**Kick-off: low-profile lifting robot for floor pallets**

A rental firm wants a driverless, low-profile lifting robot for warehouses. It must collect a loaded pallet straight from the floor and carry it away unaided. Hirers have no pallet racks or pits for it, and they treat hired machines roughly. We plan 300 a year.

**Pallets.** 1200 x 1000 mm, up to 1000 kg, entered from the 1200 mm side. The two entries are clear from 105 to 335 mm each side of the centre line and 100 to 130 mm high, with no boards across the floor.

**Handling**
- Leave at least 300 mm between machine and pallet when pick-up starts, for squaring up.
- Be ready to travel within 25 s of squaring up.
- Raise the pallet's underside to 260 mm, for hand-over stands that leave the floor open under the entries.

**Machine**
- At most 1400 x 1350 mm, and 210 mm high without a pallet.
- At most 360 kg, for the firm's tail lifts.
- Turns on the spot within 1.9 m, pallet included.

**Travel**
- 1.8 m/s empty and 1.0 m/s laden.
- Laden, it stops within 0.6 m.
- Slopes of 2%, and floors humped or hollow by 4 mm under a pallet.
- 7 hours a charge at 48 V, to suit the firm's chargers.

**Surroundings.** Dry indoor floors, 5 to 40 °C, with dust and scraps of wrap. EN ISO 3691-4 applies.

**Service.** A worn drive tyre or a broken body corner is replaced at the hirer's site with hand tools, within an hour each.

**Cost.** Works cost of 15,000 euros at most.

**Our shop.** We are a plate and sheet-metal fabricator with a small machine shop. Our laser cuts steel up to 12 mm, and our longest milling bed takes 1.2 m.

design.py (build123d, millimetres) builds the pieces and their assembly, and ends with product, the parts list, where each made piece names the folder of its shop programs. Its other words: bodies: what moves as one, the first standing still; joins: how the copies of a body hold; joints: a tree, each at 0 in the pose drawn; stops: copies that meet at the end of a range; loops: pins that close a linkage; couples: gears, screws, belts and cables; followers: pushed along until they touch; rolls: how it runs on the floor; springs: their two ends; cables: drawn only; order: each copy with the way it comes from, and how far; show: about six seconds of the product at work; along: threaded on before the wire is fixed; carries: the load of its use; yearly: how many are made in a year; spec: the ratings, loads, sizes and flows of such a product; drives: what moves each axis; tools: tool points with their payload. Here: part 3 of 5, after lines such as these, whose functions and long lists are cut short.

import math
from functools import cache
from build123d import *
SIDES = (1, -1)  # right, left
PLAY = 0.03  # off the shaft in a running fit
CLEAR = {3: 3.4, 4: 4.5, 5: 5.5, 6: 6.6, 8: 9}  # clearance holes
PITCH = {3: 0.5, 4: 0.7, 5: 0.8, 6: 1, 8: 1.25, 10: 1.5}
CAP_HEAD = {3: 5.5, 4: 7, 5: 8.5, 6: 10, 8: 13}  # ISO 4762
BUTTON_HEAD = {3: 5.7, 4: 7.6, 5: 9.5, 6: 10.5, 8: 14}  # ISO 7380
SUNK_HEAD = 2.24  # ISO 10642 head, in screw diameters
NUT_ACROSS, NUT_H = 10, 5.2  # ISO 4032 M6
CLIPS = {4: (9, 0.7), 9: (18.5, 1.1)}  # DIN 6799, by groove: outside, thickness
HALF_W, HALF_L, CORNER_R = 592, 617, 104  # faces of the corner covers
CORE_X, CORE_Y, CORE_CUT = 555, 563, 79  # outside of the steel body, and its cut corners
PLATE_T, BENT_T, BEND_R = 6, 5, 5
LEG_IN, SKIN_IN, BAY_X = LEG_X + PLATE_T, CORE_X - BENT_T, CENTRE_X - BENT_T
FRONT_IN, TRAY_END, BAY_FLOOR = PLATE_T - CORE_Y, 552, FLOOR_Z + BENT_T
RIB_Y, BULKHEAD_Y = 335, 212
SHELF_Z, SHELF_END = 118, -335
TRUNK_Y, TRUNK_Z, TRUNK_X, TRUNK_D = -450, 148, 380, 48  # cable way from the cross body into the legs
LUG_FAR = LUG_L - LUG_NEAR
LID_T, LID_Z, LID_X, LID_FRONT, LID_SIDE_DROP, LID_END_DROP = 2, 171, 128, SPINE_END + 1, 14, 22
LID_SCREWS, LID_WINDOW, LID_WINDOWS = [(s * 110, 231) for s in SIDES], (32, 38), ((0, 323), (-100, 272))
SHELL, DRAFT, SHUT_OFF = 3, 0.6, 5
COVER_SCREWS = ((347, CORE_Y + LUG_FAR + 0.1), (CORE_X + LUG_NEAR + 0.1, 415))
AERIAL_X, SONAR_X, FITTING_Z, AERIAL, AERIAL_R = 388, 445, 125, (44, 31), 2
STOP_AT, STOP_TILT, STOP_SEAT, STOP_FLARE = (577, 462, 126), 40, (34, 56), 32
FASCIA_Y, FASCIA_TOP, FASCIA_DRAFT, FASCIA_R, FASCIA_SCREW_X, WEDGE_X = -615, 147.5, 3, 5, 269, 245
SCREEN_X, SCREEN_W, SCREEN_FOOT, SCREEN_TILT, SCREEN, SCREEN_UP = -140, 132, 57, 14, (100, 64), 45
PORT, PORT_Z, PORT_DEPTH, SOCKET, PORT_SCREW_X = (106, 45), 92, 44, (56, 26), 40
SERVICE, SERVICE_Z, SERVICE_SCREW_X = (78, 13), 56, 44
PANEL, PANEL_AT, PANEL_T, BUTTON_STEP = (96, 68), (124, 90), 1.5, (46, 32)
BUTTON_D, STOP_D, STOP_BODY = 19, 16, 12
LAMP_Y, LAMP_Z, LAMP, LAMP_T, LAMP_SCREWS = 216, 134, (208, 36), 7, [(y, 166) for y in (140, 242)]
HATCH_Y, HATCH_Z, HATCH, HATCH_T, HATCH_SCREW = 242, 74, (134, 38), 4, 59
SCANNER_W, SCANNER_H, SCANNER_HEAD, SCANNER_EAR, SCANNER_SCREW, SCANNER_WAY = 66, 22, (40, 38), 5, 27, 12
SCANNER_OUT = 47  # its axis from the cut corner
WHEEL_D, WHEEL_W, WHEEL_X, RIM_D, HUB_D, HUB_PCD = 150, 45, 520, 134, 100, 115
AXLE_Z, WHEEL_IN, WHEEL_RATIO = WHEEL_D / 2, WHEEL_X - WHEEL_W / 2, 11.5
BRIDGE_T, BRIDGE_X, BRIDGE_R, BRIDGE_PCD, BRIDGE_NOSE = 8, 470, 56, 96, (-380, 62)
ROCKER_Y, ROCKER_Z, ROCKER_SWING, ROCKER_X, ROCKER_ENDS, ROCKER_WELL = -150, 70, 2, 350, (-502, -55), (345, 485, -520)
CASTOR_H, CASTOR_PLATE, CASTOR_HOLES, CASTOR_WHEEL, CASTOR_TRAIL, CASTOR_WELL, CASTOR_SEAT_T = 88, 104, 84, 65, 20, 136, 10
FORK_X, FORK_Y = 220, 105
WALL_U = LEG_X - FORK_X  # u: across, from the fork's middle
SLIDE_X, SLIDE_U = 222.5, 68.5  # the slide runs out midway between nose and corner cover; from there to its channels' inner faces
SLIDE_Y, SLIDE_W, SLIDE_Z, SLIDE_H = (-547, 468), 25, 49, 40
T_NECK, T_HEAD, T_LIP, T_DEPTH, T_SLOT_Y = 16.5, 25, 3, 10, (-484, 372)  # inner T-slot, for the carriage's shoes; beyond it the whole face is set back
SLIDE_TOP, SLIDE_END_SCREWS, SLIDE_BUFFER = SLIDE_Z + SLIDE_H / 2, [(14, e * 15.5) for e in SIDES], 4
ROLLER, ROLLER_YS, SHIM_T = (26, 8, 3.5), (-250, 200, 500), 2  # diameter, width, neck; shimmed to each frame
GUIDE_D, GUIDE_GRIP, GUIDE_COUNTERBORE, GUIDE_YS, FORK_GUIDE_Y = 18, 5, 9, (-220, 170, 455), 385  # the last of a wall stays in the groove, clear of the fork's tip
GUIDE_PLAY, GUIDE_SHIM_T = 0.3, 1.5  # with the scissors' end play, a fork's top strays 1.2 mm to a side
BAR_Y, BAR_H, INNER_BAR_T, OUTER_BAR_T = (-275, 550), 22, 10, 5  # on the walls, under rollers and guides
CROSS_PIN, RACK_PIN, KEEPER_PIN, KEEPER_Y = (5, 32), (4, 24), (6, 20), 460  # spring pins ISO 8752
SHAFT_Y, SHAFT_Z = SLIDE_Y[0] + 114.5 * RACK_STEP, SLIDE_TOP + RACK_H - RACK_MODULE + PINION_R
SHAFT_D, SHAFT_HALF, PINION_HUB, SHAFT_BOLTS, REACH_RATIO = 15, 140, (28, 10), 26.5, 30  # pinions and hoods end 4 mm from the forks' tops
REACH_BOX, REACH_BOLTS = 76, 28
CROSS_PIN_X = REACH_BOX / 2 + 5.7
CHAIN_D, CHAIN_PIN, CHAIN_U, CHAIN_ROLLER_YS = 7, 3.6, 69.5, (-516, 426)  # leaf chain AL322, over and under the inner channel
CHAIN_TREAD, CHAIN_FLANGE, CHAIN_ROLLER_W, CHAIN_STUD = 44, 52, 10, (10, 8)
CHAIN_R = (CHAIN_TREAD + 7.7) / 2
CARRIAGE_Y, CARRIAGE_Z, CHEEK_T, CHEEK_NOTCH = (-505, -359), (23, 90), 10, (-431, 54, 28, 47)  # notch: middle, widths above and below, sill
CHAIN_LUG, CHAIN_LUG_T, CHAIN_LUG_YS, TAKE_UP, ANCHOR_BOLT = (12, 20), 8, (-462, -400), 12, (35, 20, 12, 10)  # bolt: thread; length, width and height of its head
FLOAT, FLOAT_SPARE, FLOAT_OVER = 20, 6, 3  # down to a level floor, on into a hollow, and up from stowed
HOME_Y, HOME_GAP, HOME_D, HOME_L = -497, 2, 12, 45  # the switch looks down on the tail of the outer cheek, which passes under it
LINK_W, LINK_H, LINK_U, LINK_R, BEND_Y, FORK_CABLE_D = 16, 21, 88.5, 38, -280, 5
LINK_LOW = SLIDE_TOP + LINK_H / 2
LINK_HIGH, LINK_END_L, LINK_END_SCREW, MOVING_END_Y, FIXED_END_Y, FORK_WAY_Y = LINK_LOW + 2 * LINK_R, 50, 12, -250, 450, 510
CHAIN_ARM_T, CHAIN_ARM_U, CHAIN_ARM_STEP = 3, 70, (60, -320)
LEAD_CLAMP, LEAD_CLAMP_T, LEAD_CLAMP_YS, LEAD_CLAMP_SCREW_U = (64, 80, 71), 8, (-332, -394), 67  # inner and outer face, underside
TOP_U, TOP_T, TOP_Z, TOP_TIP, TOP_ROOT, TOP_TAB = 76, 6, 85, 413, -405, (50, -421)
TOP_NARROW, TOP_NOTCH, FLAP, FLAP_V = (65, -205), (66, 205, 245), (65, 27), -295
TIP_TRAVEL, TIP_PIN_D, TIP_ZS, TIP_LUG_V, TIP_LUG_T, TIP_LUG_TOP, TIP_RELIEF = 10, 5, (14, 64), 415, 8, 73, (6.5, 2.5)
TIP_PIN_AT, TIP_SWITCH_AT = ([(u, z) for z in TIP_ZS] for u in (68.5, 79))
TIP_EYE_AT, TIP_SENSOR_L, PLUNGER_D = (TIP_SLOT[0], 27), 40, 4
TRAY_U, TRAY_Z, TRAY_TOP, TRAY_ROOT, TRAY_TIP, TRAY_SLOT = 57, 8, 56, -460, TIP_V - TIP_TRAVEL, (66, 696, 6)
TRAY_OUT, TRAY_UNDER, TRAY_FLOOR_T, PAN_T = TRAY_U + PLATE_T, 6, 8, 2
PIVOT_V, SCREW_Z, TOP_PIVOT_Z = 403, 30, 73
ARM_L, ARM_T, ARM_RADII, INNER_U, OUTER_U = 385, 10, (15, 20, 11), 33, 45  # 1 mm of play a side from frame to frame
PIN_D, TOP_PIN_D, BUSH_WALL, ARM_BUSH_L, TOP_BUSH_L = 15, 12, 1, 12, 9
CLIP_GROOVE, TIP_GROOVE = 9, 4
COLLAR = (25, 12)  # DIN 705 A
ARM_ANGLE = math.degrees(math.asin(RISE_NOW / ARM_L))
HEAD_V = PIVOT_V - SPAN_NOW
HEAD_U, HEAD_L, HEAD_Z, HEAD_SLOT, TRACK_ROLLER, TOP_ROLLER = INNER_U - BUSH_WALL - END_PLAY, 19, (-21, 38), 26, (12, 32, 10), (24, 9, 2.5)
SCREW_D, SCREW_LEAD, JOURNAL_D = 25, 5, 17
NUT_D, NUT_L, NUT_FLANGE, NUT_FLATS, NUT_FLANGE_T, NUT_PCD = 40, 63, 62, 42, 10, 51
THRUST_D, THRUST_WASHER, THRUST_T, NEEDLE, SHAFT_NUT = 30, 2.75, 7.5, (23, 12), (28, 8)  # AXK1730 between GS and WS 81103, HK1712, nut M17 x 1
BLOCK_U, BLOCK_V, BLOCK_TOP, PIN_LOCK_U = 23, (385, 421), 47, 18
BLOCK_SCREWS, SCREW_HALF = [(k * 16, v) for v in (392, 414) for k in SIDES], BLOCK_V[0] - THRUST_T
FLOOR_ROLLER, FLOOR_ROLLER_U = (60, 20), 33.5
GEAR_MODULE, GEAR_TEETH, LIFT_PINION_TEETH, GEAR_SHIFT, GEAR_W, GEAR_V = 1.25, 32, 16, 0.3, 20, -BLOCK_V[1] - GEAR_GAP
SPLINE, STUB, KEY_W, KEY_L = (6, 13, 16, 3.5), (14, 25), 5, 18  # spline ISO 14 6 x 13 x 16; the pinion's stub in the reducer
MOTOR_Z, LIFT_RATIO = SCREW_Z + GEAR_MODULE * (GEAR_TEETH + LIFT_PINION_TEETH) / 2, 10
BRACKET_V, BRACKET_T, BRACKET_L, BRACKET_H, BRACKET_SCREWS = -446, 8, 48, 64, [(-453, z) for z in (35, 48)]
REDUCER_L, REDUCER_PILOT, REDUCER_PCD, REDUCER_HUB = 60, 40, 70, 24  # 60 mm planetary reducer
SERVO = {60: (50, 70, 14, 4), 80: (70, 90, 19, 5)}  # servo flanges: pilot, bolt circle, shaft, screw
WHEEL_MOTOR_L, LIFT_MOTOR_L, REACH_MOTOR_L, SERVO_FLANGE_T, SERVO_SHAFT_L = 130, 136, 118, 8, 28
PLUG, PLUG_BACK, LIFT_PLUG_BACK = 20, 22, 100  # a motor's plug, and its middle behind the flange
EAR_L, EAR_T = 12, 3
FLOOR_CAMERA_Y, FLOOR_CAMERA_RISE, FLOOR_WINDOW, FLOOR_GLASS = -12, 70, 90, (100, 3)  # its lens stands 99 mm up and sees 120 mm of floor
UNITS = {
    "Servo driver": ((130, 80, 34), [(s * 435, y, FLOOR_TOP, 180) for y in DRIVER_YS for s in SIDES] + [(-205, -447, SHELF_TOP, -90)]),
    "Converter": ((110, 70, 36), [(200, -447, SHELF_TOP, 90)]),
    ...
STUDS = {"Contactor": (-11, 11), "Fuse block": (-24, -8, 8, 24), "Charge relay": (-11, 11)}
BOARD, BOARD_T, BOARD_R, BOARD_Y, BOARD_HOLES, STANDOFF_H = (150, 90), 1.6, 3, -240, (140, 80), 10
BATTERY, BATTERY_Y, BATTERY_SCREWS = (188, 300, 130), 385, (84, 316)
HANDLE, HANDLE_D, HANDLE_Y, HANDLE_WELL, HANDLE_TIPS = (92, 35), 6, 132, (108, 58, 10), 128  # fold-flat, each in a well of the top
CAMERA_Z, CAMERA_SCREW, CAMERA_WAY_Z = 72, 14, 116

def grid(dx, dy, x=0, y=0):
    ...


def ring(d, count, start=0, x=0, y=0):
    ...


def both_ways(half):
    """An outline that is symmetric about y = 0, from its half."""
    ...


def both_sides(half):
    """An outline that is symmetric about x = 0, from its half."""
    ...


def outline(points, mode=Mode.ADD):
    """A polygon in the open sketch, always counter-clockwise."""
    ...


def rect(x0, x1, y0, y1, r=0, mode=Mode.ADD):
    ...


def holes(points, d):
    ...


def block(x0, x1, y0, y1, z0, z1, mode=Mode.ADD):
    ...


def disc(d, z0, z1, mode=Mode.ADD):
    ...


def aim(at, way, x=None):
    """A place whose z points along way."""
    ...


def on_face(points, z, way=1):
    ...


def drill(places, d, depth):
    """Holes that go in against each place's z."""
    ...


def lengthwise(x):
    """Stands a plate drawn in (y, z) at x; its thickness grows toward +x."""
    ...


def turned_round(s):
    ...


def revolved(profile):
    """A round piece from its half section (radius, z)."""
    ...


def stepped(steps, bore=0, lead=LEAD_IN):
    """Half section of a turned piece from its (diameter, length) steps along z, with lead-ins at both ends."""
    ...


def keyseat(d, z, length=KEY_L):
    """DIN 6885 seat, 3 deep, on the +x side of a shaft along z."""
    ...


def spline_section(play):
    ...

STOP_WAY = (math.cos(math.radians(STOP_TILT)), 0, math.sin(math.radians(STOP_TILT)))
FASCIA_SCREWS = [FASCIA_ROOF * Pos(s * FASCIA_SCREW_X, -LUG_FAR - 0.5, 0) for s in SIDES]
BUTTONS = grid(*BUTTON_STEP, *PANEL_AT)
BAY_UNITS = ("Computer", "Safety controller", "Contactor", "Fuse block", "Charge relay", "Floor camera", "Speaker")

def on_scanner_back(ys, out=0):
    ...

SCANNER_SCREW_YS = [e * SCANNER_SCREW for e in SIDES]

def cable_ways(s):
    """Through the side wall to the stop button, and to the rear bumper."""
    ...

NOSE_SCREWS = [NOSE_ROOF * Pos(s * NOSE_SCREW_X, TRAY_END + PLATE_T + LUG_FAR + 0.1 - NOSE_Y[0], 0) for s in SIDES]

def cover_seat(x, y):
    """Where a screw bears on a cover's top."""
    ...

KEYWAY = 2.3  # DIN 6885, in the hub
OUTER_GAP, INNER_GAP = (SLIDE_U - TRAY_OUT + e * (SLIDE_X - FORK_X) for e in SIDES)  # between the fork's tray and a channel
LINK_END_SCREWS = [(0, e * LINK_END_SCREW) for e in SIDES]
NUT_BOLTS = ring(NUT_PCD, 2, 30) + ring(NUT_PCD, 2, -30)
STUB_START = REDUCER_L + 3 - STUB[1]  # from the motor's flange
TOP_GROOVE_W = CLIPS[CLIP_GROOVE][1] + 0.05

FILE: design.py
# ---------------------------------------------------------------- standard parts

@cache
def make_screw(standard, d, length):
    """Its seat lies on z = 0 and its shank points to -z."""
    cap, button = CAP_HEAD[d] / 2, BUTTON_HEAD[d] / 2
    head = {
        "ISO4762": [(d / 2, 0), (cap, 0), (cap, d), (0, d)],
        "ISO7380": [(d / 2, 0), (button, 0), (button, 0.1 * d), (0.7 * d, 0.4 * d), (0.38 * d, 0.55 * d), (0, 0.55 * d)],
        "ISO10642": [(d / 2, (1 - SUNK_HEAD) * d / 2), (SUNK_HEAD * d / 2, 0), (0, 0)],
        "ISO4026": [(d / 2, 0), (0, 0)],
    }[standard]
    with BuildPart() as screw:
        add(revolved([(0, -length), (0.4 * d, -length), (d / 2, 0.1 * d - length), *head]))
        with BuildSketch(Plane.XY.offset(head[-1][1])):
            RegularPolygon({"ISO4762": 0.4, "ISO4026": 0.25}.get(standard, 0.31) * d, 6, major_radius=False)
        extrude(amount=-0.42 * d, mode=Mode.SUBTRACT)
    return screw.part


@cache
def make_ring(bore, outside, width):
    """Washers, plain bushes and sealed bearings."""
    with BuildPart() as piece:
        disc(outside, 0, width)
        disc(bore, 0, width, Mode.SUBTRACT)
    return piece.part


@cache
def make_flanged_bush(bore, length, wall=BUSH_WALL):
    with BuildPart() as bush:
        disc(bore + 4 + 4 * wall, 0, wall)
        disc(bore + 2 * wall, wall - length, 0)
        disc(bore, -length, length, Mode.SUBTRACT)
        Cone(bore / 2, bore / 2 + wall, wall, align=(Align.CENTER, Align.CENTER, Align.MIN), mode=Mode.SUBTRACT)
    return bush.part


@cache
def make_nut():
    with BuildPart() as nut:
        with BuildSketch():
            RegularPolygon(NUT_ACROSS / 2, 6, major_radius=False)
            holes([(0, 0)], 6)
        extrude(amount=NUT_H)
    return nut.part


def make_clip(groove):
    outside, thickness = CLIPS[groove]
    with BuildPart() as clip:
        with BuildSketch():
            Circle(outside / 2)
            holes([(0, 0)], groove)
            outline(both_ways([(0, 0.42 * groove), (0.3 * groove, 0.42 * groove), (outside / 2, 0.6 * groove)]), Mode.SUBTRACT)
        extrude(amount=thickness)
    return clip.part


COLLAR_SCREW = aim((COLLAR[0] / 2, 0, COLLAR[1] / 2), (1, 0, 0))


def make_collar():
    with BuildPart() as collar:
        add(revolved(stepped([COLLAR], PIN_D)))
        drill([COLLAR_SCREW], 6, COLLAR[0] / 2)
    return collar.part


def make_shaft_nut():
    with BuildPart() as nut:
        add(revolved(stepped([SHAFT_NUT], JOURNAL_D)))
        with PolarLocations(SHAFT_NUT[0] / 2, 4):
            Box(4, 4, 3 * SHAFT_NUT[1], mode=Mode.SUBTRACT)
    return nut.part


def make_spring_pin(d, length):
    with BuildPart() as pin:
        add(revolved([(r, z - length) for r, z in stepped([(d, length)], 0.6 * d)]))
        block(-0.3, 0.3, 0, d, -length, 0, Mode.SUBTRACT)
    return pin.part


def make_grommet(hole, length, wall=3):
    """Its flange lies behind z = 0, on the wall's inside."""
    return revolved([(r, z - 2) for r, z in stepped([(hole + 4, 2), (hole + 0.4, length)], hole - 2 * wall)])


def make_key():
    """Lies as in its seat, with its underside on x = 0."""
    with BuildPart() as key:
        extrude(keyseat(6, 0), amount=KEY_W)
    return key.part


def make_cam_roller(size, m, stud):
    d, width, neck = size
    r, top = d / 2, neck + width
    with BuildPart() as roller:
        add(revolved([(0, -stud), (m / 2, -stud), (m / 2, 0), (7, 0), (7, neck), (r - 0.5, neck), (r, neck + 0.5), (r, top - 0.5), (r - 0.5, top), (0, top)]))
        with BuildSketch(Plane.XY.offset(top)):
            RegularPolygon(2, 6, major_radius=False)
        extrude(amount=-4, mode=Mode.SUBTRACT)
    return roller.part


def make_chain_roller():
    (m, stud), neck, flange = CHAIN_STUD, TRAY_OUT + INNER_GAP + T_DEPTH - CHAIN_U - CHAIN_ROLLER_W / 2, (CHAIN_ROLLER_W - CHAIN_D - 0.6) / 2
    with BuildPart() as roller:
        add(revolved([(r, z - stud) for r, z in stepped([(m, stud), (18, neck), (CHAIN_FLANGE, flange), (CHAIN_TREAD, CHAIN_ROLLER_W - 2 * flange), (CHAIN_FLANGE, flange)])]))
        with BuildSketch(Plane.XY.offset(neck + CHAIN_ROLLER_W)):
            RegularPolygon(3, 6, major_radius=False)
        extrude(amount=-5, mode=Mode.SUBTRACT)
    return roller.part


def make_anchor_bolt():
    """Its thread points to -z; the chain is pinned in its forked head, along x. The head slides along the cheek, which keeps it from turning."""
    shank, head, width, height = ANCHOR_BOLT
    with BuildPart() as bolt:
        block(-width / 2, width / 2, -height / 2, height / 2, 0, head)
        block(-CHAIN_D / 2, CHAIN_D / 2, -height, height, head - 9, head, Mode.SUBTRACT)
        disc(6, -shank, 0)
        drill([aim((width / 2, 0, head - 4), (1, 0, 0))], CHAIN_PIN, width)
    return bolt.part


LINK_WALL, FIXED_END_SCREWS = 3, [(WALL_U - LUG_FAR - LINK_U, y) for x, y in LINK_END_SCREWS]


def make_chain_bracket():
    """The energy chain's fixed end, which hangs under z = 0."""
    with BuildPart() as bracket:
        block(-LINK_W / 2, LINK_W, -LINK_END_L / 2, LINK_END_L / 2, -LINK_H, 0)
        block(LINK_WALL - LINK_W / 2, LINK_W - LINK_WALL, -LINK_END_L / 2, LINK_END_L / 2, -LINK_H, -LINK_WALL, Mode.SUBTRACT)
        drill(on_face(FIXED_END_SCREWS, 0), CLEAR[5], LINK_WALL)
    return bracket.part


def make_chain_junction():
    """Its moving end, under z = 0; the leads leave it beside the chain, toward -x."""
    with BuildPart() as junction:
        block(CHAIN_ARM_U - LINK_U, LINK_W / 2, -LINK_END_L / 2, LINK_END_L / 2, 1 - LINK_H, 0)
        drill(on_face(LINK_END_SCREWS, 0), CLEAR[3], LINK_WALL)
        drill(on_face(LINK_END_SCREWS, -LINK_WALL), 7, LINK_H)
    return junction.part


TIP_SENSOR_NOSE = TRAY_TIP - 1 - TIP_LUG_V - TIP_LUG_T


def make_tip_sensor(plunger):
    """A threaded barrel, with its lock nut on z = 0."""
    with BuildPart() as sensor:
        disc(8, TIP_SENSOR_NOSE - TIP_SENSOR_L, TIP_SENSOR_NOSE)
        with BuildSketch():
            RegularPolygon(5.5, 6, major_radius=False, rotation=30)
        extrude(amount=3)
        drill(on_face([(0, 0)], TIP_SENSOR_NOSE), *((PLUNGER_D + 0.1, 2 * TIP_TRAVEL + 1) if plunger else (6, 0.5)))
    return sensor.part


def make_tip_plunger():
    return revolved(stepped([(PLUNGER_D, 2 * TIP_TRAVEL + 1)]))


def make_standoff(m, height):
    with BuildPart() as standoff:
        with BuildSketch():
            RegularPolygon(CAP_HEAD[m] / 2, 6, major_radius=False)
        extrude(amount=height)
        disc(m, -BENT_T, 0)
        disc(m, height - 2 * m, height, Mode.SUBTRACT)
    return standoff.part


def make_floor_glass():
    with BuildPart() as glass:
        disc(FLOOR_GLASS[0], 0, FLOOR_GLASS[1])
    return glass.part


def make_home_buffer():
    return revolved([(0, 0), (6, 0), (5, -SLIDE_BUFFER), (0, -SLIDE_BUFFER)])


def make_floor_roller():
    d, w = FLOOR_ROLLER
    return revolved(stepped([(d, w)], PIN_D, 1.5))


NUT_THREAD = (BLOCK_V[1] + THRUST_T - 2, BLOCK_V[1] + THRUST_T + SHAFT_NUT[1])


def make_ball_screw():
    """Along z from its middle; the drive end lies toward -z. The tip's block takes its thrust both ways."""
    end = GEAR_V - GEAR_W
    with BuildPart() as screw:
        disc(SCREW_D, -SCREW_HALF, SCREW_HALF)
        disc(JOURNAL_D - PLAY, GEAR_V, NUT_THREAD[0])
        disc(JOURNAL_D, *NUT_THREAD)
        extrude(Pos(0, 0, end) * spline_section(-PLAY), amount=GEAR_W, dir=(0, 0, 1))
        disc(CLIP_GROOVE, end - TOP_GROOVE_W, end)
        disc(TOP_PIN_D, end - TOP_GROOVE_W - 1.8, end - TOP_GROOVE_W)
    return screw.part


def make_ball_nut():
    """The face of its flange that bears the load lies on z = 0."""
    with BuildPart() as nut:
        with BuildSketch():
            Circle(NUT_FLANGE / 2)
            Rectangle(NUT_FLANGE, NUT_FLATS, mode=Mode.INTERSECT)
            holes(NUT_BOLTS, 6)
        extrude(amount=-NUT_FLANGE_T)
        disc(NUT_D, 0, NUT_L - NUT_FLANGE_T)
        disc(SCREW_D, -NUT_L, NUT_L, Mode.SUBTRACT)
    return nut.part


def make_servo_case(size, length, plug_back=PLUG_BACK):
    """Its flange's face lies on z = 0, the shaft points to +z and the plugs stand on +x."""
    pilot, pcd, shaft, m = SERVO[size]
    with BuildPart() as case:
        with BuildSketch():
            RectangleRounded(size, size, 3)
            holes(ring(pcd, 4, 45), CLEAR[m])
        extrude(amount=-SERVO_FLANGE_T)
        for z0, z1, less in ((-SERVO_FLANGE_T, 50 - length, 0), (50 - length, 48 - length, 3), (48 - length, 20 - length, 0), (20 - length, -length, 4)):  # stator, seam, brake, encoder
            with BuildSketch(Plane.XY.offset(z0)):
                Rectangle(size - less, size - less)
                Rectangle(pcd - 11 - less, pcd - 11 - less, rotation=45, mode=Mode.INTERSECT)
            extrude(amount=z1 - z0)
        disc(pilot - PLAY, 0, 3)
        block(size / 2 - 1, size / 2 + 14, -PLUG / 2, PLUG / 2, -plug_back - PLUG / 2, PLUG / 2 - plug_back)
        disc(shaft + 0.1, -100, 3, Mode.SUBTRACT)
    return case.part


def make_servo_rotor(size):
    with BuildPart() as rotor:
        disc(SERVO[size][2], -99.9, SERVO_SHAFT_L)
    return rotor.part


COLLAR_Z, COLLAR_WALL, SLIT = 7, 10, 1.5


def clamp_screw(size):
    """The seat of the M4 screw across the slit of a reducer's input."""
    return aim((-SERVO[size][2] / 2 - COLLAR_WALL / 2 + 0.5, -4, COLLAR_Z + 5), (0, -1, 0))

def make_sun_shaft(size):
    """A reducer's input: its slit collar is clamped on the motor's shaft, in the motor's coordinates."""
    bore = SERVO[size][2]
    with BuildPart() as sun:
        disc(bore + 12, COLLAR_Z, SERVO_SHAFT_L + 4)
        disc(bore + 2 * COLLAR_WALL, COLLAR_Z, COLLAR_Z + 10)
        disc(bore, COLLAR_Z, SERVO_SHAFT_L + 1, Mode.SUBTRACT)
        block(-bore, 0, -SLIT / 2, SLIT / 2, 0, COLLAR_Z + 10.5, Mode.SUBTRACT)
        drill([clamp_screw(size) * Pos(0, 0, 20)], 7.4, 20)
        drill([clamp_screw(size)], CLEAR[4], 4)
        drill([clamp_screw(size)], 4, 20)
    return sun.part


def input_room(size):
    """Room for a reducer's input, and the way for the key to its clamp."""
    bore = SERVO[size][2]
    disc(bore + 12.2, 0, SERVO_SHAFT_L + 4.2, Mode.SUBTRACT)
    disc(bore + 2 * COLLAR_WALL + 3, 0, COLLAR_Z + 10.2, Mode.SUBTRACT)
    drill([clamp_screw(size) * Pos(0, 0, 60)], 7.6, 60)


def motor_seat(size):
    """Pilot and tapped holes of a reducer, in the motor's coordinates."""
    pilot, pcd, _, m = SERVO[size]
    disc(pilot, 0, 4, Mode.SUBTRACT)
    input_room(size)
    drill(on_face(ring(pcd, 4, 45), 0, -1), m, 12)


HUB_FLANGE = WHEEL_IN - BRIDGE_X  # from the motor's flange
HUB_WALL = HUB_FLANGE - BRIDGE_T - 8.5


def make_hub_case():
    with BuildPart() as case:
        disc(2 * BRIDGE_R - 4, BRIDGE_T, BRIDGE_T + HUB_WALL)
        disc(64, BRIDGE_T, HUB_FLANGE + 25)
        disc(SERVO[80][0] - PLAY, 3.5, BRIDGE_T)
        disc(SERVO[80][2] + 12.2, 0, HUB_FLANGE + 25, Mode.SUBTRACT)
        input_room(80)
        drill(on_face(ring(SERVO[80][1], 4, 45), BRIDGE_T, -1), 5, HUB_WALL)
        drill(on_face(ring(BRIDGE_PCD, 4), BRIDGE_T, -1), 6, HUB_WALL)
    return case.part


def make_hub_output():
    with BuildPart() as hub:
        disc(RIM_D - 4, HUB_FLANGE - 8, HUB_FLANGE)
        disc(HUB_D, HUB_FLANGE, HUB_FLANGE + WHEEL_W - 1)
        chamfer(hub.edges().group_by(Axis.Z)[-1], 2)
        disc(64.2, 0, HUB_FLANGE + 25.2, Mode.SUBTRACT)
        disc(SERVO[80][2] + 11, SERVO_SHAFT_L + 4.2, HUB_FLANGE + 26)
        drill(on_face(ring(HUB_PCD, 8), HUB_FLANGE), 5, 8)
    return hub.part


def make_lift_reducer_case():
    with BuildPart() as case:
        for z, length in ((0, 22), (REDUCER_L - 12, 12)):
            with BuildSketch(Plane.XY.offset(z)):
                RectangleRounded(60, 60, 3)
            extrude(amount=length)
        disc(59, 0, REDUCER_L)
        disc(REDUCER_PILOT - PLAY, 0, REDUCER_L + 3)
        motor_seat(60)
        disc(REDUCER_HUB + 0.1, 0, REDUCER_L + 3, Mode.SUBTRACT)
        drill(on_face(ring(REDUCER_PCD, 4, 45), REDUCER_L), 5, 10)
    return case.part


def make_lift_reducer_output():
    face = STUB_START + STUB[1]
    with BuildPart() as hub:
        disc(REDUCER_HUB, SERVO_SHAFT_L + 4.5, face)
        disc(STUB[0], STUB_START - 1, face, Mode.SUBTRACT)
        block(0, STUB[0] / 2 + KEYWAY, -KEY_W / 2, KEY_W / 2, STUB_START - 1, face, Mode.SUBTRACT)
    return hub.part


REACH_NECK, REACH_HUB = 47, 29  # from the motor's flange to the cross shaft; the hollow shaft
REACH_BACK = REACH_NECK + BULKHEAD_Y - SHAFT_Y


def make_reach_reducer_case():
    with BuildPart() as case:
        with BuildSketch():
            RectangleRounded(60, 60, 3)
        extrude(amount=14)
        with BuildSketch(Plane.XY.offset(14)):
            RectangleRounded(REACH_BOX, REACH_BOX, 6)
        extrude(amount=REACH_BACK - 14)
        motor_seat(60)
        drill([aim((0, REACH_BOX / 2, REACH_NECK), (0, 1, 0))], REACH_HUB + 0.1, REACH_BOX)
        drill(on_face(grid(2 * REACH_BOLTS, 2 * REACH_BOLTS), REACH_BACK), 6, 12)
    return case.part


def make_reach_reducer_output():
    (pin, outside), end = CROSS_PIN, 2 * CROSS_PIN_X - REACH_BOX - 0.4
    with BuildPart() as hollow:
        add(revolved([(r, z - CROSS_PIN_X - end / 2) for r, z in stepped([(outside, end), (REACH_HUB, REACH_BOX + 0.4), (outside, end)], SHAFT_D)]))
        drill([aim((outside / 2, 0, e * CROSS_PIN_X), (1, 0, 0)) for e in SIDES], pin, outside)
    return hollow.part


def make_shaft_bearing_housing():
    with BuildPart() as housing:
        with BuildSketch():
            SlotOverall(2 * SHAFT_BOLTS + 14, 18)
            Circle(20)
            holes([(e * SHAFT_BOLTS, 0) for e in SIDES], CLEAR[5])
        extrude(amount=5)
        disc(40, 0, 12)
        disc(22.1, 0, 12, Mode.SUBTRACT)
    return housing.part


def make_castor_plate():
    with BuildPart() as plate:
        with BuildSketch():
            RectangleRounded(CASTOR_PLATE, CASTOR_PLATE, 10)
            holes(grid(CASTOR_HOLES, CASTOR_HOLES), CLEAR[8])
        extrude(amount=-6)
        disc(70, -12, 0)
    return plate.part


CASTOR_AXLE = CASTOR_WHEEL / 2 - CASTOR_H


def make_castor_fork():
    with BuildPart() as fork:
        disc(84, -20, -6.5)
        disc(70.1, -12.05, 0, Mode.SUBTRACT)
        with BuildSketch(Plane.YZ):
            outline([(34, -20), (-36, -20), (-CASTOR_TRAIL - 16, CASTOR_AXLE), (16 - CASTOR_TRAIL, CASTOR_AXLE)])
            with Locations((-CASTOR_TRAIL, CASTOR_AXLE)):
                Circle(16)
            holes([(-CASTOR_TRAIL, CASTOR_AXLE)], 16.1)
        extrude(amount=9, both=True)
    return fork.part


def make_castor_wheels():
    return revolved([(r, z - 33.2) for r, z in stepped([(CASTOR_WHEEL, 24), (16, 18.4), (CASTOR_WHEEL, 24)], lead=2)])


def make_unit(name):
    """A boxed electric unit with two ears, cooling ribs and a row of sockets along its +y side."""
    length, width, height = UNITS[name][0]
    with BuildPart() as unit:
        with BuildSketch():
            RectangleRounded(length + 2 * EAR_L, min(width, 30), 4)
            holes([(e * (length + EAR_L) / 2, 0) for e in SIDES], CLEAR[4])
        extrude(amount=EAR_T)
        with BuildSketch():
            RectangleRounded(length, width, 3)
        extrude(amount=height)
        if length > 100:
            with Locations((0, 0, height)), GridLocations(10, 0, int(length / 10) - 1, 1):
                Box(6, width, 10, mode=Mode.SUBTRACT)
            with Locations((0, width / 2 - 5, height) if name in BAY_UNITS else (0, width / 2, height / 2 - 2)), GridLocations(26, 0, int(length / 26), 1):
                Box(20, 10, 12)
        elif name == "Floor camera":
            disc(26, -3, 0)
            with GridLocations(56, 0, 2, 1):
                Box(22, 22, 2)  # lamps
        elif name == "Speaker":
            disc(width - 10, 0, 3, Mode.SUBTRACT)  # it sounds downward
        else:
            with Locations(*[(x, 0, height) for x in STUDS[name]]):
                Cylinder(4, 12)  # two-pole terminals
    return unit.part


HANDLE_Z = BATTERY[2] - HANDLE_WELL[2] + HANDLE_D / 2


def make_battery():
    width, length, height = BATTERY
    with BuildPart() as battery:
        with BuildSketch():
            with Locations(*grid(*BATTERY_SCREWS)):
                RectangleRounded(16, 12, 2)
            with Locations(*grid(BATTERY_SCREWS[0], length)):
                Rectangle(16, 10)
            holes(grid(*BATTERY_SCREWS), CLEAR[5])
        extrude(amount=EAR_T)
        with BuildSketch():
            RectangleRounded(width, length, 6)
        extrude(amount=height)
        block(-width, width, 15 - length / 2, length / 2 - 15, 0, 2, Mode.SUBTRACT)  # it stands on its two ends
        block(50, 90, -length / 2 - 10, 0, height - 34, height - 4)  # power and data plugs
        with Locations((LID_WINDOWS[0][0], LID_WINDOWS[0][1] - BATTERY_Y, height)):
            Box(LID_WINDOW[0] - 2, LID_WINDOW[1] - 2, 16)  # charge gauge
        for e in SIDES:
            with BuildSketch(Plane.XY.offset(height)):
                rect(-HANDLE_WELL[0] / 2, HANDLE_WELL[0] / 2, e * (HANDLE_Y + 9), e * (HANDLE_Y + 9 - HANDLE_WELL[1]), 4)
            extrude(amount=-HANDLE_WELL[2], mode=Mode.SUBTRACT)
            drill([aim((HANDLE_TIPS / 2 + 0.5, e * HANDLE_Y, HANDLE_Z), (1, 0, 0))], HANDLE_D + 0.2, HANDLE_TIPS + 1)
    return battery.part


def make_handle():
    """It turns about x, and lies toward -y."""
    width, reach = HANDLE
    with BuildPart() as handle:
        with BuildLine() as wire:
            FilletPolyline(*both_sides([(HANDLE_TIPS / 2, 0), (width / 2, 0), (width / 2, -reach)]), radius=HANDLE_D)
        with BuildSketch(Plane.YZ.offset(HANDLE_TIPS / 2)):
            Circle(HANDLE_D / 2)
        sweep(path=wire.line)
    return handle.part


def make_scanner():
    """Its back lies on x = 0; its beam leaves the tapered head."""
    d, rise = SCANNER_HEAD
    with BuildPart() as scanner:
        with BuildSketch():
            rect(0, SCANNER_EAR, -SCANNER_W / 2, SCANNER_W / 2)
            rect(0, SCANNER_OUT, -d / 2, d / 2)
            with Locations((SCANNER_OUT, 0)):
                Circle(d / 2)
        extrude(amount=SCANNER_H)
        add(Pos(SCANNER_OUT, 0, SCANNER_H) * revolved([(0, 0), (d / 2, 0), (d / 2, 12), (d / 2 - 3, rise - 3), (d / 2 - 6, rise), (0, rise)]))
        drill(on_scanner_back(SCANNER_SCREW_YS, SCANNER_EAR), CLEAR[5], SCANNER_EAR)
    return scanner.part


def make_pallet_camera():
    with BuildPart() as camera:
        with BuildSketch():
            RectangleRounded(30, 50, 10)
        extrude(amount=40)
        disc(18, 0, 46)
        drill(on_face([(0, e * CAMERA_SCREW) for e in SIDES], 0, -1), 4, 10)
    return camera.part


def flush_unit(face, rise, body, depth):
    """A unit that sits behind a wall on z = 0, with a face that rises into the wall's window."""
    with BuildPart() as unit:
        with BuildSketch():
            RectangleRounded(*body, 2)
        extrude(amount=-depth)
        if rise:
            with BuildSketch():
                RectangleRounded(face[0] - 1, face[1] - 1, 3.5)
            extrude(amount=rise)
    return unit.part


def make_display():
    return flush_unit(SCREEN, 0, (SCREEN[0] + 12, SCREEN[1] + 8), 10)


def make_aerial():
    return flush_unit(AERIAL, SHELL - 0.5, (AERIAL[0] + 10, AERIAL[1] + 3), 8)


def make_pallet_sensor():
    return flush_unit(FLAP, TOP_T - 2, (2 * INNER_U - 4, FLAP[1] + 18), 9)


SERVICE_SCREWS, PORT_SCREWS = ([(s * x, 0) for s in SIDES] for x in (SERVICE_SCREW_X, PORT_SCREW_X))
SOCKET_PLATE = (2 * PORT_SCREW_X + 16, SOCKET[1] + 12)
SOCKET_FLANGE = -CORE_Y - FASCIA_Y - SHELL - PORT_DEPTH  # between the port's back and the front wall


def make_service_sockets():
    with BuildPart() as sockets:
        add(flush_unit(SERVICE, SHELL - 1, (2 * SERVICE_SCREW_X + 10, SERVICE[1] + 2), 24))
        with Locations((0, 0, SHELL)), GridLocations(18, 0, 4, 1):
            Box(13, 6, 20, mode=Mode.SUBTRACT)
        drill(on_face(SERVICE_SCREWS, 0), 3, 7)
    return sockets.part


def make_charging_socket():
    with BuildPart() as socket:
        add(flush_unit(SOCKET, 14, SOCKET_PLATE, SOCKET_FLANGE))
        with BuildSketch():
            RectangleRounded(*SOCKET, 4)
        extrude(amount=-20)
        drill(on_face([(e * 14, 0) for e in SIDES], 14), 14, 12)
        drill(on_face([(0, e * 6) for e in SIDES], 14), 4, 8)  # pilot contacts, which close last and open first
        drill(on_face(PORT_SCREWS, 0), CLEAR[4], SOCKET_FLANGE)
    return socket.part


def make_lamp():
    """Drawn in the side wall's (y, z), from z = 0 up."""
    with BuildPart() as lamp:
        with BuildSketch():
            rect(LAMP_Y - LAMP[0] / 2 - 4, LAMP_Y + LAMP[0] / 2 + 4, LAMP_Z - LAMP[1] / 2 - 4, LAMP_Z + LAMP[1] / 2 + 4, 3)
            for y, z in LAMP_SCREWS:
                rect(y - 7, y + 7, LAMP_Z, z + 7, 3)
            holes(LAMP_SCREWS, 4)
        extrude(amount=LAMP_T)
    return lamp.part


def make_button(d):
    with BuildPart() as button:
        disc(d + 3, 0, 2)
        chamfer(button.edges().group_by(Axis.Z)[-1], 1)
        disc(d - 4.5, 0, 2.6)
        disc(d, -26, 0)
    return button.part


def make_panel_nut(d):
    with BuildPart() as nut:
        with BuildSketch():
            RegularPolygon(d / 2 + 1.5, 6, major_radius=False)
            holes([(0, 0)], d)
        extrude(amount=-3)
    return nut.part


def make_stop_button():
    with BuildPart() as button:
        disc(27, 7, 17)
        fillet(button.edges().group_by(Axis.Z)[-1], 4)
        disc(20, 0, 7)
        disc(STOP_D, -STOP_BODY, 0)
    return button.part


HOME_NOSE = CARRIAGE_Z[1] + HOME_GAP - SHELF_Z


def make_home_switch():
    """It is screwed into the shelf from below, and its lock nut lies under z = 0."""
    with BuildPart() as switch:
        disc(HOME_D, HOME_NOSE, HOME_NOSE + HOME_L)
        with BuildSketch():
            RegularPolygon(8.5, 6, major_radius=False)
        extrude(amount=-4)
    return switch.part


# ---------------------------------------------------------------- where the pieces go

PAIRS = [(s, e) for s in SIDES for e in SIDES]  # a side, and an end or wall of it
QUADS = [(s, e, k) for s, e in PAIRS for k in SIDES]  # ... and a hand of that end
UP, DOWN, AHEAD, BACK = (0, 0, 1), (0, 0, -1), (0, 1, 0), (0, -1, 0)
FASCIA_IN = FASCIA_Y + SHELL
STOP_CORNERS = ((1, -1), (-1, 1))
WALL_ROLLERS, WALL_GUIDES = ([(s, e, y) for s, e in PAIRS for y in ys] for ys in (ROLLER_YS, GUIDE_YS))
REACH_MOTOR = aim((0, SHAFT_Y - REACH_NECK, SHAFT_Z), AHEAD, UP)
PALLET_CAMERA = aim((0, TRAY_END + PLATE_T, CAMERA_Z), AHEAD, (-1, 0, 0))
SHAFT_RING = (22, 12)

# Every screw that goes into metal carries a thread-locking patch.
SCREWS = {
    "Side guide screw": ("ISO4762", 5, 12), "Slide end screw": ("ISO7380", 5, 16), "Rack screw": ("ISO10642", 4, 45),
    "Anchor screw": ("ISO10642", 6, 10), "Shoe screw": ("ISO4762", 8, 20), "Carriage screw": ("ISO10642", 5, 12), "Chain bracket screw": ("ISO7380", 5, 8), "Junction screw": ("ISO7380", 3, 6),
    "Sign screw": ("ISO7380", 4, 6), "Guard screw": ("ISO7380", 5, 8), "Lead clamp screw": ("ISO7380", 3, 10),
    "Deck screw": ("ISO10642", 5, 10), "Cover screw": ("ISO7380", 5, 8), "Hatch screw": ("ISO10642", 5, 10), "Lamp screw": ("ISO10642", 4, 12),
    "Castor screw": ("ISO4762", 8, 16), "Rocker set screw": ("ISO4026", 8, 8), "Outer bar screw": ("ISO10642", 6, 16), "Inner bar screw": ("ISO7380", 6, 16),
    "Hub screw": ("ISO4762", 6, 16), "Wheel motor screw": ("ISO4762", 5, 25), "Rim screw": ("ISO4762", 5, 40),
    "Servo screw": ("ISO4762", 4, 16), "Reach reducer screw": ("ISO4762", 6, 16), "Shaft bearing screw": ("ISO4762", 5, 20), "Pinion set screw": ("ISO4026", 5, 6),
    "Bracket screw": ("ISO10642", 5, 16), "Lift reducer screw": ("ISO10642", 5, 16), "Nut screw": ("ISO4762", 6, 25), "Tie screw": ("ISO10642", 6, 20),
    "Block screw": ("ISO10642", 6, 16), "Pin lock screw": ("ISO4762", 5, 20), "Collar screw": ("ISO4026", 6, 6),
    "Unit screw": ("ISO7380", 4, 8), "Board screw": ("ISO7380", 3, 6), "Battery screw": ("ISO7380", 5, 8), "Scanner screw": ("ISO4762", 5, 10),
    "Camera screw": ("ISO7380", 4, 12), "Clamp screw": ("ISO4762", 4, 12), "Port screw": ("ISO7380", 4, 16),
    "Service screw": ("ISO7380", 3, 8),
}


def screw(name):
    return make_screw(*SCREWS[name])


def across(s):
    return (s, 0, 0)


def fork(s, lift=0):
    return Pos(s * FORK_X, FORK_Y, FLOAT + lift)


def channel(s, e):
    """The slide's channel on its side e: x points to the wall."""
    return Pos(s * SLIDE_X + e * SLIDE_U, 0, SLIDE_Z) * Rot(0, 90 - 90 * e, 0)


def on_channel(s, e, y):
    return aim((s * SLIDE_X + e * (SLIDE_U + T_DEPTH), y, SLIDE_Z), across(-e), AHEAD)


def on_wall(s, e, y):
    """On the track bar of a fork's side e."""
    return aim((s * FORK_X + e * (WALL_U - (OUTER_BAR_T if e == s else INNER_BAR_T)), y, SLIDE_Z), across(-e), AHEAD)


def on_cheek(s, e, y):
    return aim((s * FORK_X + e * TRAY_OUT, y, SLIDE_Z), across(e), AHEAD)


def chain_lug(s, end):
    """The face of a carriage's lug toward the slide's front (end 0) or rear roller, on the chain's line."""
    way = 2 * end - 1
    return aim((s * (FORK_X - CHAIN_U), CHAIN_LUG_YS[end] + way * CHAIN_LUG_T / 2, SLIDE_Z + CHAIN_R), (0, way, 0), across(1))


def chain_end(s, y, z):
    return Pos(s * (FORK_X + LINK_U), y, z) * turned_round(s)


def in_tip_lug(s, k, at):
    return fork(s) * aim((k * at[0], TIP_LUG_V + TIP_LUG_T, at[1]), AHEAD, across(k))


def wheel(s):
    """On the wheel motor's flange: z points out and y up."""
    return aim((s * BRIDGE_X, 0, AXLE_Z), across(s), (0, s, 0))


def pivot(s, x):
    """On a rocker's axis, x from the middle; z points out."""
    return aim((s * x, ROCKER_Y, ROCKER_Z), across(s), DOWN)


def shaft(s, x):
    """On a pinion shaft, x from the middle; its key points down."""
    return aim((s * x, SHAFT_Y, SHAFT_Z), across(s), DOWN)


def shaft_bearing(s):
    return aim((s * BAY_X, SHAFT_Y, SHAFT_Z), across(-s), AHEAD)


def lift_motor(s):
    return fork(s) * aim((0, BRACKET_V - BRACKET_T - REDUCER_L, MOTOR_Z), AHEAD, across(s))


def lift_output(s):
    """Turned by half a tooth, into mesh."""
    return lift_motor(s) * Rot(0, 0, 180 / LIFT_PINION_TEETH)


def lift_screw(s):
    return fork(s) * aim((0, 0, SCREW_Z), AHEAD, UP)


def on_screw(s, e, v):
    """On the ball screw, v from its middle toward the end e; y is up."""
    return fork(s) * aim((0, e * v, SCREW_Z), (0, e, 0), across(-e))


def crosshead(s, e):
    return on_screw(s, e, HEAD_V - HEAD_L / 2)


def arm_line(s, v, way):
    """From an arm's lower eye: x along the arm, z along u."""
    return fork(s) * lengthwise(0) * Pos(v, SCREW_Z) * Rot(0, 0, 90 - way * (90 - ARM_ANGLE))


def inner(s, e):
    return arm_line(s, e * HEAD_V, e)


def outer(s, e):
    return arm_line(s, e * PIVOT_V, -e)


def eye(along, k, u, way=1):
    """At an arm's eye, u out on the hand k; z points outward, or inward with way -1."""
    return aim((along, 0, k * u), (0, 0, k * way))


def stop_button(sx, sy):
    return aim((sx * STOP_AT[0], sy * STOP_AT[1], STOP_AT[2]), (sx * STOP_WAY[0], 0, STOP_WAY[2]))


def facing_front(x, y, z):
    return aim((x, y, z), BACK, across(1))


def in_side_wall(points):
    return [aim((s * CORE_X, y, z), across(s)) for s in SIDES for y, z in points]


def unit_places(name):
    return [Pos(x, y, z) * Rot(0, 0, turn) for x, y, z, turn in UNITS[name][1]]


def servo_screws(size, grip=SERVO_FLANGE_T):
    return on_face(ring(SERVO[size][1], 4, 45), -grip, -1)


COVER_SEATS = [aim((sx * at.X, sy * at.Y, at.Z), (sx * up.X, sy * up.Y, up.Z), Vector(way).cross(Vector(sx * up.X, sy * up.Y, up.Z)))
               for sx, sy in PAIRS for (at, up), way in zip((cover_seat(*spot) for spot in COVER_SCREWS), ((sy, 0, 0), (0, sx, 0)))]
SCREW_SEATS = [*((at, SHELL) for at in COVER_SEATS), *((at * Rot(0, 0, 90), SHELL) for at in FASCIA_SCREWS),
               *((Pos(x, y, LID_Z) * Rot(0, 0, 180 * (x > 0)), LID_T) for x, y in LID_SCREWS), *((at * Rot(0, 0, -90), SHELL) for at in NOSE_SCREWS)]
SIDE_GUIDES = [*(on_wall(*spot) * Pos(0, 0, GUIDE_SHIM_T) for spot in WALL_GUIDES), *(on_channel(s, -s, FORK_GUIDE_Y) for s in SIDES)]
LONG_GUIDES = [on_channel(s, s, FORK_GUIDE_Y) for s in SIDES]
TIP_PINS, TIP_SWITCHES = ([in_tip_lug(s, k, at) for s, k in PAIRS for at in spots] for spots in (TIP_PIN_AT, TIP_SWITCH_AT))
TIP_CLIP_WAYS = (DOWN, UP)  # whence the lower and the upper pins' clips come
LEAD_CLAMPS = [Pos(s * FORK_X, y, 0) * turned_round(s) for s in SIDES for y in LEAD_CLAMP_YS]
FIXED_ENDS, MOVING_ENDS = ([chain_end(s, y, z + LINK_H / 2) for s in SIDES] for y, z in ((FIXED_END_Y, LINK_HIGH), (MOVING_END_Y, LINK_LOW)))
CHAIN_BRACKET_LUGS = [at * Pos(x, y) for at in FIXED_ENDS for x, y in FIXED_END_SCREWS]
HANDLES = [Pos(0, BATTERY_Y + e * HANDLE_Y, BAY_FLOOR + HANDLE_Z) * turned_round(e) for e in SIDES]
ROUND_FITTINGS = [(facing_front(x, FASCIA_Y - PANEL_T, z), PANEL_T + SHELL) for x, z in BUTTONS] + [(facing_front(s * SONAR_X, -HALF_L, FITTING_Z), SHELL) for s in SIDES]
GROMMETS = [at * Pos(0, 0, -BENT_T) for s in SIDES for at in cable_ways(s)]
LONG_GROMMETS = [aim((0, TRAY_END, CAMERA_WAY_Z), AHEAD), *(aim((s * LEG_IN, FORK_WAY_Y, LINK_HIGH), across(-s)) for s in SIDES)]
TRUNK_GROMMETS = [at for s in SIDES for at in (aim((s * BAY_X, TRUNK_Y, TRUNK_Z), across(s)), aim((s * LEG_IN, TRUNK_Y, TRUNK_Z), across(-s)))]
HATCHES = [aim((s * SKIN_IN, HATCH_Y, HATCH_Z), across(s), AHEAD) for s in SIDES]
HATCH_LUGS = [aim((s * SKIN_IN, HATCH_Y + e * HATCH_SCREW, HATCH_Z), across(-s), (0, e, 0)) for s, e in PAIRS]
COLLARS = [inner(s, e) * aim((ARM_L / 2, 0, k * (INNER_U - COLLAR[1])), (0, 0, k), (0, e, 0)) for s, e, k in QUADS]
PORT_BACK, SERVICE_BACK = facing_front(0, FASCIA_IN + PORT_DEPTH, PORT_Z), facing_front(0, FASCIA_IN, SERVICE_Z)
CLAMPS = [*(wheel(s) * clamp_screw(80) for s in SIDES), *(motor * clamp_screw(60) for motor in (lift_motor(1), lift_motor(-1), REACH_MOTOR))]


# ---------------------------------------------------------------- what is made and bought

BLACK, GREY, ORANGE, PAD_GREY = "#1f1f21 paint", "#a9a9a9 paint", "#f2691c plastic", "#686868 rubber"
S355 = "structural steel S355"


def made(material, finish, *names, **more):
    return {name: {"folder": name.lower().replace(" ", "_"), "material": material, "finish": finish, **more} for name in names}


def bought(what, material, finish, parts, **threads):
    """parts: grams by piece; threads: by piece, with underscores in its name."""
    return {name: {"bought": what, "material": material, "finish": finish, "grams": grams, **({"threads": threads[key]} if key in threads else {})}
            for name, grams in parts.items() for key in [name.replace(" ", "_")]}


def point(place):
    return [round(c, 3) for c in place.position]


def thread(places, d, depth, male=False, pitch=None):
    return [{"male": male, "d": d, "pitch": pitch or PITCH[d], "from": point(at), "to": point(at * Pos(0, 0, -depth))} for at in places]


def clamp_thread(size):
    return thread([clamp_screw(size) * Pos(0, 0, -4 - SLIT / 2)], 4, 10)


TIP_SENSOR_THREAD = thread([Pos()], 8, TIP_SENSOR_L - TIP_SENSOR_NOSE, True, 1)

PIECES = {
    **made(S355, BLACK, "Leg floor", "Front floor", "Leg wall", "Leg rib", "Rocker rib", "Pivot post", "Castor seat", "Leg top frame", "Front wall", "Bulkhead", "End plate", "Centre top frame",
           "Lug", "Ledge", "Flat ledge", "Inner track bar", "Outer track bar", "Wheel bridge", "Rocker plate", "Rocker tube", "Tray floor", "Right tray side", "Left tray side", "Tip plate", "Tip pin", "Tip lug", "Inner arm", "Outer arm", "Outer tie"),
    **made("mild steel S235", BLACK, "Right side wall", "Left side wall", "Centre tray", "Shelf", "Hatch", "Belly pan", "Lead tube", "Chain guard"),
    **made("stainless steel 304", "stainless steel", "Nut shim", "Bracket shim"),
    **made(S355, GREY, "Fork top", "Top rib"),
    **made("mild steel S235", GREY, "Side deck", "Centre deck", "Battery lid"),
    **made("mild steel S235", "#4a4a4c paint", "Button panel"),
    **made(S355, "blackened steel", "Stop bar", "Slide end", "Carriage cheek", "Carriage floor", "Chain lug", "Chain arm", "Chain anchor", "Chain tongue", "Top spacer", "Inner tie"),
    **made("steel C45", "blackened steel", "Slide channel", "Rack", "Bearing block"),
    **made("alloy steel 42CrMo4", "blackened steel", "Crosshead", "Pinion shaft"),
    **made("alloy steel 42CrMo4", "ground steel", "Rocker pin", "Base pin", "Centre pin", "Top pin"),
    **made("case-hardening steel 16MnCr5", "steel", "Pinion", "Lift gear", "Lift pinion"),
    **made("phosphor bronze", "bronze", "Inner shoe", "Outer shoe"),
    **made("aluminium 6061-T6", "aluminium", "Rim", "Motor bracket", "Pinion hood"),
    **made("spring steel", "blackened steel", "Tip spring"),
    **made("acetal (POM)", "white plastic", "Side guide", "Long side guide", "Lead clamp"),
    **made("rubber NBR", PAD_GREY, "Grip strip", "Deck pad", "Fork pad", "Lid pad"),
    **made("TPU", "#55565a plastic", "Tyre"),
    **made("PC-ABS", ORANGE, "Front right cover", "Front left cover", "Rear right cover", "Rear left cover"),
    **made("PC-ABS", "#1f1f21 plastic", "Fascia", "Nose", "Port housing"),
    **made("FR4", "green plastic", "IO board"),
    **{name: {"bought": f"{standard} M{d}x{length}", "finish": "blackened steel"} for name, (standard, d, length) in SCREWS.items()},
    "Clip": {"bought": "DIN6799 9"}, "Tip clip": {"bought": "DIN6799 4"}, "Track roller": {"bought": "BEARING 6201"}, "Home buffer": {"bought": "FOOT 12x4"},
    "Anchor nut": {"bought": "ISO4032 M6"},
    **bought("shaft collar DIN 705 A, 15 x 25 x 12", "steel", "zinc steel", {"Collar": 28}, Collar=thread([COLLAR_SCREW], 6, (COLLAR[0] - PIN_D) / 2)),
    **bought("self-locking slotted shaft nut M17 x 1, 28 x 8", "steel", "steel", {"Shaft nut": 22}, Shaft_nut=thread([Pos(0, 0, SHAFT_NUT[1])], JOURNAL_D, SHAFT_NUT[1], pitch=1)),
    **bought("slotted spring pin ISO 8752 6 x 20, heavy duty, 26.04 kN", "spring steel", "blackened steel", {"Keeper pin": 3}),
    **bought("slotted spring pin ISO 8752 5 x 32, heavy duty, 17.54 kN", "spring steel", "blackened steel", {"Cross pin": 3}),
    **bought("slotted spring pin ISO 8752 4 x 24, heavy duty, 11.24 kN", "spring steel", "blackened steel", {"Rack pin": 1.5}),
    **bought("push-in rubber grommet for a 20 mm hole, 20 x 14, 5 mm panel", "rubber", "black rubber", {"Grommet": 2}),
    **bought("push-in rubber grommet for a 20 mm hole, 20 x 14, 6 mm panel", "rubber", "black rubber", {"Long grommet": 2}),
    **bought("push-in rubber grommet for a 10 mm hole, 10 x 7, 6 mm panel", "rubber", "black rubber", {"Fork grommet": 0.5}),
    **bought("push-in rubber grommet for a 48 mm hole, 48 x 42, 6 mm panel", "rubber", "black rubber", {"Trunk grommet": 5}),
    **bought("shim ring DIN 988 8 x 14 x 2, or others to suit", "steel", "steel", {"Roller shim": 1.6}),
    **bought("shim ring DIN 988 6 x 12 x 1, or others to suit", "steel", "steel", {"Bar shim": 0.7}),
    **bought("shim ring DIN 988 5 x 10 x 1.5, or others to suit", "steel", "steel", {"Guide shim": 0.7}),
    **bought("parallel key DIN6885 A 5 x 5 x 18", "steel", "steel", {"Key": 3}),
    **bought("flanged steel bush with PTFE fabric liner 15 x 17 x 12, flange 23, 180 MPa oscillating", "steel", "bronze", {"Arm bush": 6}),
    **bought("flanged composite bush 12 x 14 x 9, flange 20", "steel", "bronze", {"Top bush": 4}),
    **bought("flanged composite bush 20 x 23 x 11.5, flange 30", "steel", "bronze", {"Rocker bush": 12}),
    **bought("drawn cup needle bearing HK1712, 17 x 23 x 12", "steel", "steel", {"Needle bearing": 12}),
    **bought("caged needle bush 10 x 14 x 10 (HK1010), 4.3 kN dynamic", "steel", "steel", {"Pinion bearing": 4}),
    **bought("axial needle bearing AXK1730 between thick washers GS and WS 81103, 17 x 30 x 7.5, 39 kN static", "steel", "steel", {"Thrust shaft washer": 15, "Thrust housing washer": 10}),
    **bought("sealed stud cam roller 26 mm, M8 x 12", "steel", "steel", {"Slide roller": 38}, Slide_roller=thread([Pos(0, 0, -SHIM_T)], 8, 10, True)),
    **bought("sealed stud cam roller 19 mm, M8 x 12", "steel", "steel", {"Float roller": 24}, Float_roller=thread([Pos()], 8, 12, True)),
    **bought("sealed stud cam roller 24 mm, M8 x 10", "steel", "steel", {"Top roller": 38}, Top_roller=thread([Pos()], 8, ARM_T, True)),
    **bought("sealed flanged stud roller for leaf chain, 44 mm tread, M10 x 8", "steel", "steel", {"Chain roller": 125}, Chain_roller=thread([Pos()], *CHAIN_STUD, True)),
    **bought("clevis anchor bolt M6 x 35 for leaf chain AL322, 9 kN", "steel", "zinc steel", {"Anchor bolt": 14}, Anchor_bolt=thread([Pos()], 6, ANCHOR_BOLT[0], True)),
    **bought("fixed end bracket of a harnessed energy chain 16 x 21", "PA6", "black plastic", {"Chain bracket": 10}),
    **bought("moving end bracket with moulded junction of a harnessed energy chain 16 x 21", "PA6", "black plastic", {"Chain junction": 28}),
    **bought("polyurethane load roller 60 x 20 on a steel core with plain bearing, 280 kg", "steel", "#c8862b plastic", {"Floor roller": 275}),
    **bought("low twin-wheel swivel castor 65 mm, 500 kg", "steel", "zinc steel", {"Castor plate": 640, "Castor fork": 800, "Castor wheels": 760}),
    **bought("two-bolt flange bearing unit, 15 mm bore", "steel", "zinc steel", {"Shaft bearing housing": 85, "Shaft bearing ring": 19}),
    **bought("servo motor 48 V 750 W 2.4 N m 3000 rpm, 80 mm flange, with brake and absolute encoder", "steel", "black paint", {"Wheel motor": 3000, "Wheel rotor": 290}),
    **bought("servo motor 48 V 600 W 1.91 N m 3000 rpm, 5000 at most, 60 mm flange, with 2 N m brake and absolute encoder", "steel", "black paint", {"Lift motor": 1950, "Lift rotor": 155}),
    **bought("servo motor 48 V 400 W 1.27 N m 3000 rpm, 60 mm flange, with brake and absolute encoder", "steel", "black paint", {"Reach motor": 1500, "Reach rotor": 155}),
    **bought("planetary wheel hub reducer 11.5:1, sealed, 600 kg", "steel", "steel", {"Hub case": 1200, "Hub sun": 105, "Hub output": 2400},
             Hub_case=thread(on_face(ring(SERVO[80][1], 4, 45), BRIDGE_T, -1), 5, HUB_WALL) + thread(on_face(ring(BRIDGE_PCD, 4), BRIDGE_T, -1), 6, HUB_WALL),
             Hub_sun=clamp_thread(80), Hub_output=thread(on_face(ring(HUB_PCD, 8), HUB_FLANGE), 5, 8)),
    **bought("helical planetary reducer 10:1, 60 mm, keyed hollow output, 40 N m, 72 N m peak", "steel", "aluminium", {"Lift reducer": 850, "Lift sun": 85, "Lift output": 75},
             Lift_reducer=thread(servo_screws(60, 0), 4, 12) + thread(on_face(ring(REDUCER_PCD, 4, 45), REDUCER_L), 5, 10),
             Lift_sun=clamp_thread(60)),

    **bought("right-angle reducer 30:1, hollow shaft with two cross holes", "steel", "aluminium", {"Reach reducer": 1600, "Reach sun": 85, "Reach output": 390},
             Reach_sun=clamp_thread(60), Reach_reducer=thread(servo_screws(60, 0), 4, 12) + thread(on_face(grid(2 * REACH_BOLTS, 2 * REACH_BOLTS), REACH_BACK), 6, 12)),
    **bought("ball screw 25 x 5, left and right hand, ends machined, journals hardened, with two flanged six-circuit nuts and wipers, "
             "threads timed so that the flanges stand alike about the middle within 0.2 mm, 24 kN dynamic, 68 kN static", "steel", "steel",
             {"Ball screw": 3100, "Ball nut": 440}, Ball_screw=thread([Pos(0, 0, NUT_THREAD[1])], JOURNAL_D, NUT_THREAD[1] - NUT_THREAD[0], True, 1), Ball_nut=thread(on_face(NUT_BOLTS, 0), 6, NUT_FLANGE_T)),
    **bought("lithium iron phosphate battery 48 V 30 Ah with two folding handles, management board, main switch input, protection and thermistors", "steel", "#2b2b2e paint",
             {"Battery": 14900, "Battery handle": 42}),
    **bought("servo driver 48 V 20 A, 60 A peak, CAN, safe torque off, brake output", "aluminium", "black paint", {"Servo driver": 480}),
    **bought("DC converter 48 V to 24 V 240 W", "aluminium", "aluminium", {"Converter": 420}),
    **bought("navigation computer 24 V 25 W with inertial unit and radio", "aluminium", "black paint", {"Computer": 950}),
    **bought("two-channel safety controller 24 V 4 W", "ABS", "yellow plastic", {"Safety controller": 300}),
    **bought("two-pole DC contactor 48 V 150 A with precharge, coil 24 V 3 W", "ABS", "black plastic", {"Contactor": 200}),
    **bought("two-pole DC charge relay 48 V 40 A, coil 24 V 2 W", "ABS", "black plastic", {"Charge relay": 90}),
    **bought("fuse block 80 V with fuses of 63 A, 40 A and 10 A and a return busbar", "ABS", "black plastic", {"Fuse block": 110}),
    **bought("floor code camera 24 V 4 W with lamp", "aluminium", "black paint", {"Floor camera": 140}),
    **bought("toughened glass disc 100 x 3", "glass", "clear", {"Floor glass": 59}),
    **bought("alarm speaker 24 V 5 W", "ABS", "black plastic", {"Speaker": 110}),
    **bought("pallet depth camera 24 V 5 W", "aluminium", "black paint", {"Pallet camera": 110}, Pallet_camera=thread(on_face([(0, e * CAMERA_SCREW) for e in SIDES], 0, -1), 4, 10)),
    **bought("safety laser scanner 24 V 4 W, 270 degrees", "ABS", "black plastic", {"Scanner": 150}),
    **bought("touch display 4.3 inch 24 V 3 W, self-adhesive rim", "glass", "#3c3c40 plastic", {"Display": 130}),
    **bought("radio aerial, self-adhesive rim", "ABS", "black plastic", {"Aerial": 18}),
    **bought("pallet-in-place sensor 24 V, self-adhesive rim", "ABS", "#9a9a9a plastic", {"Pallet sensor": 40}),
    **bought("plunger limit switch M8 x 1, break contact 24 V 1 A, 10 mm overtravel, with lock nut", "brass", "nickel", {"Tip switch": 12, "Tip plunger": 2}, Tip_switch=TIP_SENSOR_THREAD),
    **bought("diffuse photo-eye M8 x 1, 24 V, 200 mm range, with lock nut", "brass", "nickel", {"Tip eye": 12}, Tip_eye=TIP_SENSOR_THREAD),
    **bought("service socket strip with brass inserts", "ABS", "#77777a plastic", {"Service sockets": 40}, Service_sockets=thread(on_face(SERVICE_SCREWS, 0), 3, 7)),
    **bought("flanged charging socket 48 V 30 A with two pilot contacts, keyed and touch-proof", "ABS", "black plastic", {"Charging socket": 100}),
    **bought("signal lamp strip 24 V 4 W with brass inserts", "PC", "#d6d6d2 plastic", {"Lamp": 80}, Lamp=thread(on_face(LAMP_SCREWS, LAMP_T), 4, LAMP_T)),
    **bought("latching panel push button 19 mm 60 V 1 A", "steel", "#2a2a2c plastic", {"Power button": 30}, Power_button=thread([Pos()], BUTTON_D, 14, True, 1)),
    **bought("panel push button 19 mm 24 V 2 A", "steel", "#2a2a2c plastic", {"Button": 30}, Button=thread([Pos()], BUTTON_D, 14, True, 1)),
    **bought("safety ultrasonic sensor 19 mm 24 V", "ABS", "#3a3a3c plastic", {"Sonar": 12}, Sonar=thread([Pos()], BUTTON_D, 14, True, 1)),
    **bought("emergency stop button 16 mm, two break contacts 24 V 3 A", "ABS", "#b3122a plastic", {"Stop button": 16}, Stop_button=thread([Pos()], STOP_D, 12, True, 1)),
    **bought("panel nut M19 x 1", "brass", "nickel", {"Button nut": 3}, Button_nut=thread([Pos()], BUTTON_D, 3, pitch=1)),
    **bought("panel nut M16 x 1", "brass", "nickel", {"Stop nut": 3}, Stop_nut=thread([Pos()], STOP_D, 3, pitch=1)),
    **bought("inductive home switch M12 x 1, 24 V, 4 mm range, with lock nut", "brass", "nickel", {"Home switch": 25}, Home_switch=thread([Pos(0, 0, HOME_NOSE + HOME_L)], HOME_D, HOME_NOSE + HOME_L, True, 1)),
    **bought("male-female hexagon standoff M3 x 10", "brass", "brass", {"Standoff": 2}, Standoff=thread([Pos()], 3, BENT_T, True) + thread([Pos(0, 0, STANDOFF_H)], 3, 6)),
    **bought("male-female hexagon standoff M4 x 70", "brass", "brass", {"Camera standoff": 24}, Camera_standoff=thread([Pos()], 4, BENT_T, True) + thread([Pos(0, 0, FLOOR_CAMERA_RISE)], 4, 8)),
    **bought("safety bumper strip 16 mm, self-adhesive, 1450 long", "rubber", "#161616 rubber", {"Front bumper": 330}),
    **bought("safety bumper strip 16 mm, self-adhesive, right corner", "rubber", "#161616 rubber", {"Rear right bumper": 80}),
    **bought("safety bumper strip 16 mm, self-adhesive, left corner", "rubber", "#161616 rubber", {"Rear left bumper": 80}),
}


# ---------------------------------------------------------------- bodies, joins and joints

HANDS = list(zip(range(2), SIDES, ("right", "left")))
ENDS = list(zip(range(2), SIDES, ("tip", "root")))
CASTOR_NAMES = [f"{end} {hand} castor" for hand in ("right", "left") for end in ("rear", "front")]


def one(name, i=0):
    return f"{name}-{i + 1}"


def kit(i, *names):
    """The copies of set i: one of each name, or count of each (name, count)."""
    return [one(name, i * count + k) for name, count in (n if isinstance(n, tuple) else (n, 1) for n in names) for k in range(count)]


def pick(name, *numbers):
    return [one(name, i) for i in numbers]
